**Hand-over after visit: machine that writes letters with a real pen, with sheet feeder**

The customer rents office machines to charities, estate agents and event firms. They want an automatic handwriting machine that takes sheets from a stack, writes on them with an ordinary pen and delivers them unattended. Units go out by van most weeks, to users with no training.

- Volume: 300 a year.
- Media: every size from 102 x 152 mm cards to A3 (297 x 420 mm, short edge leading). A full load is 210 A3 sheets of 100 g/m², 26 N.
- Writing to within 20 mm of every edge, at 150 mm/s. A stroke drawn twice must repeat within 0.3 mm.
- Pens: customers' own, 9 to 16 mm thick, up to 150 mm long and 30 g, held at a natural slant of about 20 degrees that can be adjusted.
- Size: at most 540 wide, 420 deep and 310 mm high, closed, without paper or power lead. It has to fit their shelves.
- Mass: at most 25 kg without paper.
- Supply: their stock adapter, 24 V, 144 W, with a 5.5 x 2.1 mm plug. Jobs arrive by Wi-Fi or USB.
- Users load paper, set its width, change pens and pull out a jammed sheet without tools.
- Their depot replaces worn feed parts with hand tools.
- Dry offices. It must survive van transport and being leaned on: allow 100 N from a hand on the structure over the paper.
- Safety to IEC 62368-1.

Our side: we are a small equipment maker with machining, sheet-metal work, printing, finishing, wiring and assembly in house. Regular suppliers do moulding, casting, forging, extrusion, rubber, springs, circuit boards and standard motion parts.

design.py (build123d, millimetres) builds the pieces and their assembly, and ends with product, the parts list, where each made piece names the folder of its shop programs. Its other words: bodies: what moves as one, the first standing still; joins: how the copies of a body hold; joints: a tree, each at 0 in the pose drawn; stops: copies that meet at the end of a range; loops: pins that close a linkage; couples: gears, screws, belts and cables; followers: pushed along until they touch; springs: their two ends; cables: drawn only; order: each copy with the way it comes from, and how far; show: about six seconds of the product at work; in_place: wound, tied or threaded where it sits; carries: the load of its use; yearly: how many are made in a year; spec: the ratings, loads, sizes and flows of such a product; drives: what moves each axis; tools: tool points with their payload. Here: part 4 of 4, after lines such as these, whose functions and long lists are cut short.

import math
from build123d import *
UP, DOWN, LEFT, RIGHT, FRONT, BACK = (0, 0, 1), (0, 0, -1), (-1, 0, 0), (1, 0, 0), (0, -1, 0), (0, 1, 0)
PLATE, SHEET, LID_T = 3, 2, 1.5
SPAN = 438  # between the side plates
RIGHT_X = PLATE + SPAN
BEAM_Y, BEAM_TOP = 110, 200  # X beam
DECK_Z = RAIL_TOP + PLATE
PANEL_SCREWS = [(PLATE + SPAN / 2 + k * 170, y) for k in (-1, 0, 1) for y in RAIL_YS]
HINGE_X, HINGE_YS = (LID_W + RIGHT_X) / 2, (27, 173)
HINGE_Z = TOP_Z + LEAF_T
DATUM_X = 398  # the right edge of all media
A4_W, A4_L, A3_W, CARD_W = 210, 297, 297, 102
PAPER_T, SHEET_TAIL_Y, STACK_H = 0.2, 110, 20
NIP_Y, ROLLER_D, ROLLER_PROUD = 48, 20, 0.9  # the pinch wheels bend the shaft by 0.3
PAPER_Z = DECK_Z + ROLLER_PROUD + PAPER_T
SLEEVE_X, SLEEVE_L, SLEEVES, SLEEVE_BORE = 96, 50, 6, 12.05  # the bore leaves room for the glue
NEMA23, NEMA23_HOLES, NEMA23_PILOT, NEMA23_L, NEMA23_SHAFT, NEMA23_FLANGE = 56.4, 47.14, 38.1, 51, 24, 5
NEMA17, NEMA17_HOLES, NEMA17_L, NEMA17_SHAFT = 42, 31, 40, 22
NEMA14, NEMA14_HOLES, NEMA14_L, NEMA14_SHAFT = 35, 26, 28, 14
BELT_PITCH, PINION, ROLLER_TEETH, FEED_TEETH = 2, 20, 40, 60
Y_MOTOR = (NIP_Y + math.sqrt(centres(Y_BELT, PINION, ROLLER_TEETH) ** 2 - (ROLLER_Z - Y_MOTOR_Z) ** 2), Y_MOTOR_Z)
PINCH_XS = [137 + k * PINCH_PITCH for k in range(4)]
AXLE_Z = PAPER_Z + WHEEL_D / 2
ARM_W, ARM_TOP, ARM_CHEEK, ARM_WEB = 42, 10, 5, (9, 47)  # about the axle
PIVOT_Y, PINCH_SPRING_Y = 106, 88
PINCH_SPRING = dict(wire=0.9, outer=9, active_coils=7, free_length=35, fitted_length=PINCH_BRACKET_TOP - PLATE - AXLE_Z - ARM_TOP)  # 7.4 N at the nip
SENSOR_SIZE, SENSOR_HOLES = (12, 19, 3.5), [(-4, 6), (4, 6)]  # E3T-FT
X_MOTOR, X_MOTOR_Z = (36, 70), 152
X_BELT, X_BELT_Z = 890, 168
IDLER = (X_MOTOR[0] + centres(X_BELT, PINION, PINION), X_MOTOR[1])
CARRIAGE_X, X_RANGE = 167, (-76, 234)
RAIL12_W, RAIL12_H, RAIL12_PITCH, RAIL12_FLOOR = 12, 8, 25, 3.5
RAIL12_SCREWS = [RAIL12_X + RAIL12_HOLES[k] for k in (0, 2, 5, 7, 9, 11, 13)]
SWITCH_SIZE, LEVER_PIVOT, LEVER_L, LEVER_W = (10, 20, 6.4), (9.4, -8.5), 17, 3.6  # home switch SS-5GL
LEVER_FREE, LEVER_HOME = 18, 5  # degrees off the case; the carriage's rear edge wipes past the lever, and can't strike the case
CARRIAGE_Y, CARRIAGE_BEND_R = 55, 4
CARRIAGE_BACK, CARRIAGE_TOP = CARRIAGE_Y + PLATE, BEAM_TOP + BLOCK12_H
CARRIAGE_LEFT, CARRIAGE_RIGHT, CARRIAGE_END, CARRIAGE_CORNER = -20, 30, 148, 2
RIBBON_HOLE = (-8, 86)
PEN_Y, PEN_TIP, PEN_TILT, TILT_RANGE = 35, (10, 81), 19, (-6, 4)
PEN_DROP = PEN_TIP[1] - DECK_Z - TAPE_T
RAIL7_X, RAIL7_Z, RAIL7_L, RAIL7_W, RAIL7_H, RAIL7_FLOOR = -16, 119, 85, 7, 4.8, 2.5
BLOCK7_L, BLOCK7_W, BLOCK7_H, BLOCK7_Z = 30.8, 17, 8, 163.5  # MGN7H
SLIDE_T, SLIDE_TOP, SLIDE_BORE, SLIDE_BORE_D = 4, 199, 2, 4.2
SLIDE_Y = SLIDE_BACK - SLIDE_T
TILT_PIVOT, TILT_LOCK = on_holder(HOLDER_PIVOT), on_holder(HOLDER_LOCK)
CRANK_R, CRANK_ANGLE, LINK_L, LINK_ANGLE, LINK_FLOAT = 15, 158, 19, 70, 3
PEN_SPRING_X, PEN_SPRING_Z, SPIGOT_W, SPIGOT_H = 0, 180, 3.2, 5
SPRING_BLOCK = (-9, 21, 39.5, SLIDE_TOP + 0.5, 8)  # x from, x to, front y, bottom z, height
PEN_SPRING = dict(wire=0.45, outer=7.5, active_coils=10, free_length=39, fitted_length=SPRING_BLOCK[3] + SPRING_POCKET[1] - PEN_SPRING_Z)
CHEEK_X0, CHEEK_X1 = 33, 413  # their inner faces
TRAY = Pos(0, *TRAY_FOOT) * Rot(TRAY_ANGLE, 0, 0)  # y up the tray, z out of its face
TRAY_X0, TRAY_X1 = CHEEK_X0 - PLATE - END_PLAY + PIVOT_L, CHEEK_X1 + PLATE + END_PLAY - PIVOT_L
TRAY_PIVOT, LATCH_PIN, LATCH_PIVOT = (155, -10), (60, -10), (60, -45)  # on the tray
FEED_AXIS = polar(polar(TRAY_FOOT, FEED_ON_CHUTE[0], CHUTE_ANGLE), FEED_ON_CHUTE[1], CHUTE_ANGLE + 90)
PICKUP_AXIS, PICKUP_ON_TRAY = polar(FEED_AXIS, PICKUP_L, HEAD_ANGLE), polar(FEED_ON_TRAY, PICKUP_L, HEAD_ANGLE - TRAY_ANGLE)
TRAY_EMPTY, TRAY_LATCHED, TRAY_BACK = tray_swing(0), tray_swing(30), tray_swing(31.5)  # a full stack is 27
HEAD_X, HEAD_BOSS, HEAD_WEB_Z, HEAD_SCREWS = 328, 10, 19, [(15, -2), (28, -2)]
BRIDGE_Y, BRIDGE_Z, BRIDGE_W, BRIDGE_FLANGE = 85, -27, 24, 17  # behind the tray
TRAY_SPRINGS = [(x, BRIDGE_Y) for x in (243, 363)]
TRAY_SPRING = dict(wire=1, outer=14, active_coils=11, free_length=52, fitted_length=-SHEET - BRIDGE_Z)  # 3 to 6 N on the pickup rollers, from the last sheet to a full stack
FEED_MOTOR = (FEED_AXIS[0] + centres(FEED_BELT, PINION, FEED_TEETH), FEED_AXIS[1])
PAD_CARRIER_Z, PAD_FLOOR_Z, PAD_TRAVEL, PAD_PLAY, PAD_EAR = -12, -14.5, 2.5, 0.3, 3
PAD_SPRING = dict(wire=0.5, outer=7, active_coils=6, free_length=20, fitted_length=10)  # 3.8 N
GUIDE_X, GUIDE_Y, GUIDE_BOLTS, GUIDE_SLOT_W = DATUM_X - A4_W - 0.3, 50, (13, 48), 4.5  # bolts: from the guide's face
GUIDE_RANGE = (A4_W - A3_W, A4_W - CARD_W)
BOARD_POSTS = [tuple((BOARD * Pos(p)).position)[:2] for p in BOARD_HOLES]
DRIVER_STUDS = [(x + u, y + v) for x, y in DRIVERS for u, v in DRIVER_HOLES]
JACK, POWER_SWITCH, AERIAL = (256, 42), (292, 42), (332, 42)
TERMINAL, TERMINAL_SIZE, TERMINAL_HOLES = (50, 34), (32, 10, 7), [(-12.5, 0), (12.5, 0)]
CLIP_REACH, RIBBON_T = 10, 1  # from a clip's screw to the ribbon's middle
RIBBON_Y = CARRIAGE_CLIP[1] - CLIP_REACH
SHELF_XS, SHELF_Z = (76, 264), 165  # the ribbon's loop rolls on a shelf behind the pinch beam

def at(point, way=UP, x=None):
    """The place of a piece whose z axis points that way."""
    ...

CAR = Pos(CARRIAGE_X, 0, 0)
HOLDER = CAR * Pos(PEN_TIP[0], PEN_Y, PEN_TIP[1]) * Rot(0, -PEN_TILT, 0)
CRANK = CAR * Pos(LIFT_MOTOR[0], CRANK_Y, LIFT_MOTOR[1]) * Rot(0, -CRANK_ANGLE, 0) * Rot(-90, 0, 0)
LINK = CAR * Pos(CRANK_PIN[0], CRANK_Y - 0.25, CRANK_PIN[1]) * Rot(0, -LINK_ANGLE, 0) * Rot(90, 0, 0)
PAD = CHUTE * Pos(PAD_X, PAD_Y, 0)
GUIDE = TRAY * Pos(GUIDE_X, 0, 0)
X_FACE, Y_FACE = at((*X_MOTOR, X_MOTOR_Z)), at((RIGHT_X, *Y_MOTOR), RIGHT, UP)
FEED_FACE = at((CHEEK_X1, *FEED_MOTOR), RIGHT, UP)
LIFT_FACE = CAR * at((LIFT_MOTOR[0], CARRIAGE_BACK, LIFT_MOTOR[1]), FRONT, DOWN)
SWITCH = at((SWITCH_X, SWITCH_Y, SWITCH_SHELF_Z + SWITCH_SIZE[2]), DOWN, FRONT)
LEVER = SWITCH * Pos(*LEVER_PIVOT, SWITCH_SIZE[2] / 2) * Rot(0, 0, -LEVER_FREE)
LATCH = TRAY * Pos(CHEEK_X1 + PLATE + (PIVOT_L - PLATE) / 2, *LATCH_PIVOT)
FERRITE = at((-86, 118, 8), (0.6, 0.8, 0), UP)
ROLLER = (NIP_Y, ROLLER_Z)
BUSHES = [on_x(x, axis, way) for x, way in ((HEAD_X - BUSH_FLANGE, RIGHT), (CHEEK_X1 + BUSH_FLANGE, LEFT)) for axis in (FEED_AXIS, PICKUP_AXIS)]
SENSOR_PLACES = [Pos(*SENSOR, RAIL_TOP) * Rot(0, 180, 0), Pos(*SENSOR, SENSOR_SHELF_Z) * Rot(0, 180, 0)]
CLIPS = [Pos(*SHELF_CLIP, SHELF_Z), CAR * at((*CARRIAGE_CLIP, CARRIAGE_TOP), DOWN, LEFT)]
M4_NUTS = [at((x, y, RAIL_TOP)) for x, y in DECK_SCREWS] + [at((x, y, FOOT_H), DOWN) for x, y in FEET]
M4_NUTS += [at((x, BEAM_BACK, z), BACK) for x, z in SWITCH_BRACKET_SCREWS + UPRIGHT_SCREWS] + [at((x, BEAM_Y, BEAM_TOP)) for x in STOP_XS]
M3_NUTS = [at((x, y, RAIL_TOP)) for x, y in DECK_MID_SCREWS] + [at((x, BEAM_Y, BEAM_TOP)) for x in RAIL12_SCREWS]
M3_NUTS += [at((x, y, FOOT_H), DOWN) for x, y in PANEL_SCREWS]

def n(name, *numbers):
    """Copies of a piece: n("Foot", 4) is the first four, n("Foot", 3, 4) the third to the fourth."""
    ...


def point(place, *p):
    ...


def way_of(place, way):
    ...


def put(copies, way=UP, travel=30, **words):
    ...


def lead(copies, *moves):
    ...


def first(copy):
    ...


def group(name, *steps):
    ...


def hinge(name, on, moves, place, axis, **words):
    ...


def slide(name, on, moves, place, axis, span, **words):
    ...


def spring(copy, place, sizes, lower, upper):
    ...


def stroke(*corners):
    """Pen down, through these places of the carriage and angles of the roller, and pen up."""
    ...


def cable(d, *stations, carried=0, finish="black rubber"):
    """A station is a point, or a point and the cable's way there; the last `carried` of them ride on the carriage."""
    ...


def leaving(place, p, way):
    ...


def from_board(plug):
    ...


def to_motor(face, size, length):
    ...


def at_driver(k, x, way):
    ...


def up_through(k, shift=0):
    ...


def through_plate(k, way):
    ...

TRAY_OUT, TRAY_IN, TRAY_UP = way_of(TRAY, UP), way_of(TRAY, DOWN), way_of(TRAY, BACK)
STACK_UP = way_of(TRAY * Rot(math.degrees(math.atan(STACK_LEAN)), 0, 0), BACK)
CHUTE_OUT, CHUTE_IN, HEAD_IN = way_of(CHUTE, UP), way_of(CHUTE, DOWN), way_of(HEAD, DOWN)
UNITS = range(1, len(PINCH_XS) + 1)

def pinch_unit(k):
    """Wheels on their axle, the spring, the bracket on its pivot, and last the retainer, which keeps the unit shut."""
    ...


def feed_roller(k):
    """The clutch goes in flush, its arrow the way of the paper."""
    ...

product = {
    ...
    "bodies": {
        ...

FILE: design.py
        "width guide": ["Width guide-1", *n("Guide bolt", 2), *n("Guide washer", 2), "Guide nut-1", "Thumb nut-1"],
        "sheet": ["Paper sheet-1"],
        "stack": ["Paper stack-1"],
    },
    "joins": [
        ["Bearing outer ring-1", "Left plate-1", "press"], ["Bearing outer ring-2", "Right plate-1", "press"],
        *[[sleeve, "Drive shaft-1", "glue"] for sleeve in n("Roller sleeve", SLEEVES)],
        ["Writing strip-1", "Deck-1", "glue"], ["Separation pad-1", "Pad carrier-1", "glue"], ["Lid doubler-1", "Lid-1", "glue"],
        *[[nut, "Lid doubler-1", "press"] for nut in n("Clinch nut", 4)], *[[nut, "Right plate-1", "press"] for nut in n("Clinch nut", 5, 8)],
        *[[f"Bumper-{k}", f"End stop-{k}", "glue"] for k in (1, 2)],
        *[[post, "Tray-1", "press"] for post in (*n("Fence stud", 2), *n("Spring spigot", 2))], *[[post, "Feeder bridge-1", "press"] for post in n("Spring spigot", 3, 4)],
        *[[post, "Deck-1", "press"] for post in (*n("Board standoff", len(BOARD_POSTS)), *n("Driver stud", len(DRIVER_STUDS)))],
        ["Collar insert-1", "Pen holder-1", "press"],  # the knurled insert is melted in
        *[[bush, "Roller bracket-1", "press"] for bush in n("Bush", len(BUSHES))],
        *[[f"Rubber ring-{k}", f"Roller hub-{k}", "press"] for k in (1, 2, 3)],  # stretched on over the lip
        *[[f"Roller clutch-{k}", f"Roller hub-{k}", "press"] for k in (1, 2, 3)],
        ["Power switch-1", "Left plate-1", "snap"], ["Power plug-1", "Power jack-1", "snap"],  # the plug is held by the friction of the jack's contact spring
    ],
    "joints": [
        slide("x", "frame", "carriage", (CARRIAGE_X, BEAM_Y, BEAM_TOP + RAIL12_H), RIGHT, X_RANGE),
        hinge("x motor", "frame", "x rotor", (*X_MOTOR, X_MOTOR_Z), UP),
        hinge("x idler", "frame", "x idler", (*IDLER, X_BELT_Z), UP),
        hinge("home switch", "frame", "home lever", LEVER.position, UP, range=[3 - LEVER_FREE, 0]),
        hinge("y", "frame", "drive roller", (PLATE + SPAN / 2, *ROLLER), RIGHT),
        hinge("y motor", "frame", "y rotor", (RIGHT_X, *Y_MOTOR), RIGHT),
        slide("z", "carriage", "pen slide", point(CAR, RAIL7_X, CARRIAGE_Y - RAIL7_H, BLOCK7_Z), UP, (-PEN_DROP, SPRING_BLOCK[3] - SLIDE_TOP)),
        hinge("lift motor", "carriage", "lift crank", point(CRANK, 0, 0, 0), BACK),
        hinge("lift link", "lift crank", "lift link", point(LINK, 0, 0, 1), BACK),
        hinge("pen tilt", "pen slide", "pen holder", point(CAR, TILT_PIVOT[0], SLIDE_Y, TILT_PIVOT[1]), BACK, range=list(TILT_RANGE), holds_by=["Holder washer-2", "Pen holder-1"]),
        hinge("feed", "frame", "feed shaft", ((HEAD_X + CHEEK_X1) / 2, *FEED_AXIS), LEFT),
        hinge("feed motor", "frame", "feed rotor", (CHEEK_X1, *FEED_MOTOR), LEFT),
        hinge("pickup shaft", "frame", "pickup shaft", ((HEAD_X + CHEEK_X1) / 2, *PICKUP_AXIS), LEFT),
        # A hand pushes the tray back until the latch drops, and loads it; when it is empty it lies on the pickup rollers.
        hinge("tray", "frame", "tray", point(TRAY, (TRAY_X0 + TRAY_X1) / 2, *TRAY_PIVOT), RIGHT, range=[TRAY_EMPTY, TRAY_BACK]),
        hinge("tray latch", "frame", "tray latch", point(LATCH, PLATE / 2, 0, 0), RIGHT, range=[-1.5, 9]),
        slide("pad", "frame", "pad", point(PAD, 0, 0, -7), CHUTE_OUT, (-PAD_TRAVEL, 0)),
        slide("width guide", "tray", "width guide", point(GUIDE, -sum(GUIDE_BOLTS) / 2, GUIDE_Y, 0), RIGHT, GUIDE_RANGE, holds_by=["Guide washer-2", "Tray-1"]),
        *[hinge(f"pinch arm {k}", "frame", f"pinch arm {k}", (x, PIVOT_Y, AXLE_Z), LEFT, range=[0, 3]) for k, x in zip(UNITS, PINCH_XS)],
        *[hinge(f"pinch wheels {k}", f"pinch arm {k}", f"pinch wheels {k}", (x, NIP_Y, AXLE_Z), RIGHT) for k, x in zip(UNITS, PINCH_XS)],
        hinge("lid", "frame", "lid", (HINGE_X, sum(HINGE_YS) / 2, HINGE_Z), BACK, range=[0, 180], holds_by="hand"),
        slide("paper", "frame", "sheet", (DATUM_X - A4_W / 2, NIP_Y, PAPER_Z), BACK, (NIP_Y - SHEET_TAIL_Y, NIP_Y - SHEET_TAIL_Y + A4_L), comes_out=True),
        slide("stack", "tray", "stack", point(TRAY, DATUM_X - A4_W / 2, 50, 0), STACK_UP, (0, 200), loose=True),
    ],
    "stops": [
        {"joint": "x", "at": X_RANGE[0], "between": ["X block-1", "Bumper-1"]}, {"joint": "x", "at": X_RANGE[1], "between": ["X block-1", "Bumper-2"]},
        {"joint": "z", "at": -PEN_DROP, "between": ["Pen-1", "Writing strip-1"]}, {"joint": "z", "at": SPRING_BLOCK[3] - SLIDE_TOP, "between": ["Pen slide-1", "Spring block-1"]},
        *[{"joint": "pen tilt", "at": end, "between": ["Pen holder-1", "Holder screw-2"]} for end in TILT_RANGE],
        {"joint": "lid", "at": 0, "between": ["Lid magnet-1", "Left plate-1"]}, {"joint": "lid", "at": 180, "between": ["Hinge lid leaf-1", "Hinge fixed leaf-1"]},
        {"joint": "tray", "at": TRAY_EMPTY, "between": ["Tray-1", "Rubber ring-2"]}, {"joint": "tray", "at": TRAY_BACK, "between": ["Latch pin with thread lock-1", "Right cheek-1"]},
        {"joint": "pad", "at": 0, "between": ["Separation pad-1", "Rubber ring-1"]}, {"joint": "pad", "at": -PAD_TRAVEL, "between": ["Pad carrier-1", "Pad housing-1"]},
        *[{"joint": "width guide", "at": end, "between": ["Width guide-1", "Tray-1"]} for end in GUIDE_RANGE],
    ],
    "loops": [{"between": ["lift link", "pen slide"], "at": point(LINK, LINK_L, 0, 1), "axis": list(BACK)}],
    "couples": [
        {"follows": "x motor", "drive": "x", "ratio": 360 / (BELT_PITCH * PINION), "between": ["Motor pulley-1", "Belt jaw-1"], "belt": "X belt-1"},
        {"follows": "x idler", "drive": "x motor", "between": ["Idler wheel-1", "Motor pulley-1"], "belt": "X belt-1"},
        {"follows": "y motor", "drive": "y", "between": ["Motor pulley-2", "Roller pulley-1"], "belt": "Y belt-1"},
        {"follows": "paper", "drive": "y", "between": ["Paper sheet-1", "Roller sleeve-4"], "friction": True},
        *[{"follows": f"pinch wheels {k}", "drive": "y", "between": [f"Pinch wheel-{wheel}", f"Roller sleeve-{sleeve}"], "friction": True}
          for k, wheel, sleeve in zip(UNITS, (1, 4, 5, 8), (1, 3, 4, 6))],
        {"follows": "feed motor", "drive": "feed", "between": ["Feed pulley-1", "Feed shaft pulley-1"], "belt": "Feed belt-1"},
        {"follows": "pickup shaft", "drive": "feed", "between": ["Arm pulley-2", "Arm pulley-1"], "belt": "Pickup belt-1"},
    ],
    "followers": [{"joint": "home switch", "between": ["Home switch lever-1", "Carriage plate-1"], "toward": 1},
                  {"joint": "tray latch", "between": ["Tray latch-1", "Latch pin with thread lock-1"], "toward": 1}],
    "springs": [
        *[spring(f"Pinch spring-{k}", Pos(x, PINCH_SPRING_Y, AXLE_Z + ARM_TOP), PINCH_SPRING, f"pinch arm {k}", "frame") for k, x in zip(UNITS, PINCH_XS)],
        spring("Pen spring-1", CAR * Pos(PEN_SPRING_X, SLIDE_Y + SLIDE_T / 2, PEN_SPRING_Z), PEN_SPRING, "pen slide", "carriage"),
        *[spring(f"Tray spring-{k}", TRAY * Pos(x, y, BRIDGE_Z), TRAY_SPRING, "frame", "tray") for k, (x, y) in enumerate(TRAY_SPRINGS, 1)],
        spring("Pad spring-1", PAD * Pos(0, 0, PAD_FLOOR_Z), PAD_SPRING, "frame", "pad"),
    ],
    # Supply: 24 V 6 A adapter, outside and not drawn, by jack, rocker switch and a 5 A fuse on the board. The switch cuts all drives.
    # 24 V rail: two DM542 (2.0 A a phase, 1.5 A from the rail each), two A4988 (0.8 and 1.0 A a phase), paper sensor (20 mA).
    # 5 V 1 A converter: step, direction and enable lines to the DM542s. 3.3 V 1 A converter: ESP32-S3, A4988 logic, inputs.
    # X motor: DM542 1, 4 x 0.5 mm2 by the terminal block. Y motor: DM542 2, 4 x 0.5 mm2. Feed motor: A4988 2, 4 x 0.25 mm2.
    # Lift motor: A4988 1, ribbon in a rolling loop of radius 23, which stays on its shelf from end to end of the travel.
    # Home switch and paper sensor: inputs of the board, 2 and 3 x 0.14 mm2.
    # Aerial: coaxial lead to the u.FL socket on the controller module.
    "cables": [
        cable(4, leaving(at((-2, *JACK), LEFT), (0, 0, 30), UP), (-46, 246, 30), (-34, 205, 6), (-46, 166, 5), leaving(FERRITE, (0, 0, 23), DOWN)),
        cable(4, leaving(FERRITE, (0, 0, -23), DOWN), (-108, 66, 3), ((-100, 30, 2), FRONT)),
        cable(2.2, ((13, JACK[0] + 1.5, JACK[1]), RIGHT), (32, 272, JACK[1]), ((17, POWER_SWITCH[0] - 3.5, POWER_SWITCH[1]), LEFT), finish="red rubber"),
        cable(2.2, from_board("supply"), (30, 162, 28), (44, 250, 26), (44, 286, 36), ((17, POWER_SWITCH[0] + 3.5, POWER_SWITCH[1]), LEFT), finish="red rubber"),
        cable(2.2, from_board("supply"), (23, 165, 32), (28, 225, 30), (29, 246, 38), ((13, JACK[0] - 1.5, JACK[1]), LEFT)),
        cable(1.2, from_board("aerial"), (54, 205, 34), (60, 305, 36), ((9, *AERIAL), LEFT)),
        cable(4, from_board("x power"), (146, 146, 24), (176, 86, 28), (226, 72, 46), at_driver(0, 14, BACK)),
        cable(4, from_board("y power"), (150, 170, 30), (180, 202, 36), (222, 203, 50), at_driver(1, 14, BACK)),
        cable(3, from_board("x step"), (156, 180, 20), (200, 100, 18), (264, 76, 38), at_driver(0, -28, BACK), finish="grey rubber"),
        cable(3, from_board("y step"), (152, 206, 26), (225, 208, 26), (268, 208, 44), at_driver(1, -28, BACK), finish="grey rubber"),
        cable(4, at_driver(0, 34, FRONT), (196, 76, 54), (140, 70, 40), (50, 46, 30), *up_through(0), (24, 46, 90), (42, 56, 82), ((TERMINAL[0], TERMINAL[1] + 5, DECK_Z + 4), FRONT)),
        cable(4, ((TERMINAL[0], TERMINAL[1] - 5, DECK_Z + 4), FRONT), (43, 15, 91), to_motor(X_FACE, NEMA23, NEMA23_L)),
        cable(4, at_driver(1, 34, FRONT), (230, 210, 38), (300, 200, 22), (376, 184, 36), (to_motor(Y_FACE, NEMA23, NEMA23_L)[0], FRONT)),
        cable(3, from_board("feed"), (100, 160, 28), (130, 280, 30), (200, 332, 44), (395, 330, 50), *up_through(2), (404, 324, 104), to_motor(FEED_FACE, NEMA17, NEMA17_L)),
        cable(2.5, from_board("home"), (38, 200, 24), (46, 130, 34), *up_through(1, -2), (46, 128, 135), (50, 158, 180), (72, 178, 208),
              leaving(SWITCH, (-3.5, 0, SWITCH_SIZE[2] / 2), RIGHT), finish="grey rubber"),
        cable(2.5, from_board("emitter"), (66, 204, 28), (130, 176, 24), (200, 152, 24), (305, 140, 25), (327, 132, 56), leaving(SENSOR_PLACES[0], (0, SENSOR_SIZE[1] / 2, SENSOR_SIZE[2] / 2), FRONT),
              finish="grey rubber"),
        cable(2.5, from_board("receiver"), ((90, 222, 20), RIGHT), ((300, 215, 16), RIGHT), ((400, 185, 52), RIGHT), *through_plate(1, RIGHT), (462, 165, 70), (462, 130, 96), *through_plate(0, LEFT),
              (390, 120, 102), (340, 125, 99), leaving(SENSOR_PLACES[1], (0, SENSOR_SIZE[1] / 2, SENSOR_SIZE[2] / 2), FRONT), finish="grey rubber"),
        cable(RIBBON_T, from_board("lift"), (80, 200, 32), (58, 130, 36), *up_through(1, 2), (62, 128, 122), ((100, RIBBON_Y, 142), RIGHT), ((258, RIBBON_Y, 146), RIGHT),
              ((274, RIBBON_Y, 156), UP), leaving(CLIPS[0], (0, -CLIP_REACH, 0.6), LEFT), ((124, RIBBON_Y, SHELF_Z + 0.6), LEFT), ((100.5, RIBBON_Y, 189), UP),
              leaving(CAR, (-43, RIBBON_Y, CARRIAGE_TOP - 0.6), RIGHT), leaving(CLIPS[1], (0, -CLIP_REACH, 0.6), LEFT), leaving(CAR, (CARRIAGE_RIGHT + 5, RIBBON_Y, CARRIAGE_TOP + 3), UP),
              point(CAR, 22, 118, CARRIAGE_TOP + 10),
              point(CAR, -3, 93, CARRIAGE_TOP + 14), leaving(CAR, (*RIBBON_HOLE, CARRIAGE_TOP), DOWN), point(CAR, -14, 85, 165), to_motor(LIFT_FACE, NEMA14, NEMA14_L),
              carried=8, finish="grey rubber"),
    ],
    "drives": [
        {"joint": "x", "by": ["Main motor-1", "Main motor shaft-1"], "rated": 60, "peak": 100, "speed": 170},
        {"joint": "y", "by": ["Main motor-2", "Main motor shaft-2"], "rated": 0.8, "peak": 1.3, "speed": 975},
        {"joint": "z", "by": ["Lift motor-1", "Lift motor shaft-1"], "rated": 4, "peak": 6, "speed": 150},
        {"joint": "feed", "by": ["Feed motor-1", "Feed motor shaft-1"], "rated": 0.6, "peak": 1.0, "speed": 440},
    ],
    "tools": [{"on": "Pen-1", "at": point(HOLDER, 0, 0, 0), "payload_kg": 0.03}],
    "order": [
        first("Left plate-1"),
        put("Handle-1", LEFT), put(n("Handle screw", 4), LEFT), put(n("Handle nut", 4), RIGHT),
        put(["Bearing outer ring-1", "Bearing inner ring-1"], LEFT),
        put([*n("Base rail", 2), "X beam-1"], RIGHT), put(n("Frame screw", 6), LEFT),
        put([*n("Slot nut M4", len(M4_NUTS)), *n("Slot nut M3", len(M3_NUTS))], RIGHT, SPAN),
        group("roller", first("Drive shaft-1"), *[put(f"Roller sleeve-{k}", RIGHT, 380) for k in range(1, SLEEVES + 1)], put("Shaft collar-1", RIGHT, 45)),
        put("@roller", RIGHT),
        group("deck", first("Deck-1"), put([*n("Board standoff", len(BOARD_POSTS)), *n("Driver stud", len(DRIVER_STUDS))]), put("Writing strip-1"), put(n("Grommet", 3)),
              put("Paper sensor emitter-1", DOWN), put(n("Sensor screw", 2), DOWN), put("Terminal block-1"), put(n("Terminal screw", 2))),
        lead("@deck", (0, 0, 20), (SPAN + 10, 0, 0)),
        group("right side", first("Right plate-1"), put(["Bearing outer ring-2", "Bearing inner ring-2"], RIGHT), put(n("Grommet", 4, 5), RIGHT),
              put(n("Clinch nut", 5, 8), DOWN, 10), put(n("Cover spacer", 8), RIGHT, 40), put([*n("Cover screw", 4), *n("Handle spacer screw", 4)], LEFT)),
        put("@right side", RIGHT, 40), put(n("Frame screw", 7, 12), RIGHT, 45),
        put([*n("Deck screw", 4), *n("Deck middle screw", 2)]), put("Collar set screw-1"),
        put("Deck rest-1", DOWN), put("Deck rest screw-1", RIGHT), put("Roller washer-1", LEFT), put("Roller end screw with thread lock-1", LEFT),
        lead(["Main motor-2", "Main motor shaft-2"], (-30, 0, 0), (0, 0, -70)), put(n("Main motor nut", 5, 8), LEFT, 55), put(n("Main motor screw with thread lock", 5, 8), RIGHT, 40),
        put("Roller shim-1", RIGHT, 40), put(["Motor pulley-2", "Roller pulley-1"], RIGHT, 40), put(["Motor set screw-2", "Roller set screw-1"], UP, 15), {"put": ["Y belt-1"], "in_place": "wound"},
        group("x drive", first("Motor bracket-1"), put(["Main motor-1", "Main motor shaft-1"], DOWN), put(n("Main motor nut", 4), DOWN, 55),
              put(n("Main motor screw with thread lock", 4)), put("Motor pulley-1"), put("Motor set screw-1", RIGHT)),
        lead("@x drive", (25, 0, 0), (0, 0, 160)), put(n("Bracket screw with thread lock", 2), RIGHT),
        group("pinch beam", first("Pinch beam-1"),
              *[step for k in UNITS for step in (pinch_unit(k), put(f"@pinch unit {k}", BACK, 90), put(n("Pinch screw", 2 * k - 1, 2 * k), FRONT))],
              group("paper sensor", first("Sensor bracket-1"), put("Paper sensor receiver-1", DOWN), put(n("Sensor screw", 3, 4), DOWN)),
              put("@paper sensor", BACK, 50), put(n("Sensor bracket screw", 2), BACK), put("Ribbon shelf-1", BACK), put(n("Shelf screw", 2), BACK), put("Ribbon clip-1"), put("Clip screw-1")),
        lead("@pinch beam", (0, 0, 5), (0, 340, 0)), put(n("Beam screw", 3), BACK),
        group("idler", first("Idler bracket-1"), put("Idler washer-1", DOWN), put(["Idler wheel-1", "Idler sleeve-1"], DOWN), put("Idler bolt-1", DOWN, 40),
              put("Idler washer-2"), put("Idler nut-1")),
        put("@idler", RIGHT, 40), put(n("Bracket screw with thread lock", 3, 4), RIGHT, 40),
        put(["X rail-1", "X block-1"], UP, 60), put(n("X rail screw", len(RAIL12_SCREWS))),
        *[step for k, way in ((1, RIGHT), (2, LEFT)) for step in (group(f"end stop {k}", first(f"End stop-{k}"), put(f"Bumper-{k}", way)), put(f"@end stop {k}", UP, 20))],
        put(n("End stop screw", 2)),
        group("home switch", first("Switch bracket-1"), put(["Home switch-1", "Home switch lever-1"]), put(n("Switch screw", 2))),
        put("@home switch", BACK), put(n("Switch bracket screw", 2), BACK),

        group("carriage", first("Carriage plate-1"), put("Grommet-6"), put(["Lift motor-1", "Lift motor shaft-1"], BACK), put(n("Lift motor screw", 4), FRONT),
              put("Belt anchor-1", BACK, 40), put(n("Anchor screw", 2), FRONT),
              put(["Pen rail-1", "Pen block-1"], FRONT), put([*n("Pen rail screw", 4), *n("Keeper screw", 2)], FRONT),
              put("Lift crank-1", FRONT), put("Crank set screw-1", way_of(CRANK, LEFT), 20),
              group("slide", first("Pen slide-1"), put("Lift link-1", BACK), put("Link screw with thread lock-2", BACK)),
              put("@slide", FRONT), put([*n("Slide screw", 4), "Link screw with thread lock-1"], FRONT),
              put("Pen spring-1"), put("Spring block-1"), put(n("Spring block screw", 2), BACK),
              group("holder", first("Pen holder-1"), put("Collar insert-1", FRONT)), put("@holder", FRONT),
              put(n("Holder washer", 2), FRONT), put(n("Holder screw", 2), FRONT), put("Ribbon clip-2", DOWN), put("Clip screw-2", DOWN)),
        put("@carriage", UP, 140), put(n("Carriage screw", 4)),
        {"put": ["X belt-1"], "in_place": "wound"}, lead("Belt jaw-1", (0, 0, 25), (90, 0, 0)), put(n("Jaw screw", 2)),
        group("feeder",
              first("Right cheek-1"), put(["Feed motor-1", "Feed motor shaft-1"], LEFT), put(n("Feed motor screw", 4), RIGHT),
              group("head", first("Roller bracket-1"), put(n("Bush", 2), LEFT), put(n("Bush", 3, 4), RIGHT),
                    put(n("Arm pulley", 2), HEAD_IN), {"put": ["Pickup belt-1"], "in_place": "wound"}, feed_roller(3), put("@roller 3", HEAD_IN),
                    put(["Feed shaft-1", "Pickup shaft-1"], LEFT, 140), put("Arm set screw-1", FRONT, 15), put(["Arm set screw-2", *n("Roller clip", 3, 4)], UP, 15),
                    feed_roller(1), put("@roller 1", LEFT), put("Roller clip-1", FRONT, 15), feed_roller(2), put("@roller 2", LEFT), put("Roller clip-2", UP, 15)),
              put("@head", LEFT), put(n("Roller bracket screw", 2), RIGHT),
              group("chute", first("Chute-1"),
                    group("pad", first("Pad housing-1"), put("Pad spring-1", CHUTE_OUT), put("Pad carrier-1", CHUTE_OUT), put("Separation pad-1", CHUTE_OUT)),
                    put("@pad", CHUTE_IN), put(n("Pad housing screw", 2), CHUTE_IN)),
              put("@chute", CHUTE_IN), put(n("Cheek screw", 7, 8), RIGHT), put("Funnel-1", LEFT), put(n("Cheek screw", 11, 12), RIGHT),
              put("Left cheek-1", LEFT), put([*n("Cheek screw", 2), *n("Cheek screw", 5, 6)], LEFT),
              group("tray", first("Tray-1"), put([*n("Fence stud", 2), *n("Spring spigot", 2)], TRAY_OUT), put("Fence-1", TRAY_IN, 40), put(n("Fence nut", 2), TRAY_IN),
                    put("Width guide-1", TRAY_OUT), put(n("Guide bolt", 2), TRAY_OUT), put(n("Guide washer", 2), TRAY_IN), put(["Guide nut-1", "Thumb nut-1"], TRAY_IN)),
              put("@tray", TRAY_UP, 200), put("Pivot screw with thread lock-1", LEFT), put("Pivot screw with thread lock-2", RIGHT),
              put("Tray latch-1", RIGHT), put(["Pivot screw with thread lock-3", "Latch pin with thread lock-1"], RIGHT), put(n("Tray spring", 2), TRAY_IN),
              group("bridge", first("Feeder bridge-1"), put(n("Spring spigot", 3, 4), TRAY_IN)),
              put("@bridge", TRAY_IN, 40), put(n("Cheek screw", 3, 4), LEFT), put(n("Cheek screw", 9, 10), RIGHT),
              put(["Feed shaft pulley-1", "Feed pulley-1"], RIGHT), put("Feed shaft set screw-1", FRONT), put("Feed set screw-1"), {"put": ["Feed belt-1"], "in_place": "wound"},
              put("Belt guard-1", RIGHT), put(n("Guard screw", 2), RIGHT)),
        lead("@feeder", (0, 0, 3), (0, 260, 0)), put(n("Cheek foot screw", 4), UP, 180),
        put(["Power jack-1", "Power switch-1", "Aerial-1"], LEFT), put(["Jack nut-1", "Aerial nut-1"], RIGHT),
        put(["Main board-1", *n("Stepper driver", 2)], DOWN, 70), put([*n("Board screw", len(BOARD_POSTS)), *n("Driver nut", len(DRIVER_STUDS))], DOWN, 70),
        put(n("Foot", 4), DOWN), put(n("Foot screw", 4), DOWN), put("Bottom panel-1", DOWN), put(n("Panel screw", len(PANEL_SCREWS)), DOWN),
        put("Side cover-1", RIGHT, 40), put(n("Cover screw", 5, 8), RIGHT), put("Handle-2", RIGHT), put(n("Handle screw", 5, 8), RIGHT),
        group("lid", first("Lid-1"), group("doubler", first("Lid doubler-1"), put(n("Clinch nut", 4), DOWN)), put("@doubler", DOWN, 50), put("Lid magnet-1", DOWN), put("Magnet screw-1"),
              put(["Hinge lid leaf-1", "Hinge fixed leaf-1"]), put(["Hinge lid leaf-2", "Hinge fixed leaf-2"]), put(n("Hinge screw", 4))),
        put(["Pen-1", "Pen barrel-1"], way_of(HOLDER, UP), 170), put("Thumb screw-1", FRONT),
        put("@lid", UP, 60), put(n("Hinge frame screw", 4)),
        put("Power plug-1", LEFT), put("Lead ferrite-1"), put("Paper sheet-1", FRONT, 120), put("Paper stack-1", STACK_UP, 200),
    ],
    "show": [
        {"move": {"x": 50, "y": -500}, "seconds": 0.8},
        *stroke((50, -640), (50, -570), (68, -570), (68, -500), (68, -640)),
        {"move": {"x": 82, "y": -560}, "seconds": 0.2},
        *stroke((82, -640), (94, -620)),
        {"move": {"x": 50, "y": -690}, "seconds": 0.3},
        *stroke((90, -670), (130, -700), (170, -660)),
        {"move": {"x": 0, "y": 0, "feed": 540}, "seconds": 1.3},
    ],
    "carries": [{"on": ["Tray-1", "Chute-1"], "newtons": 26}],  # 210 sheets of A3
    "spec": {"grams": 24300, "volts": 24, "watts": 144},
}
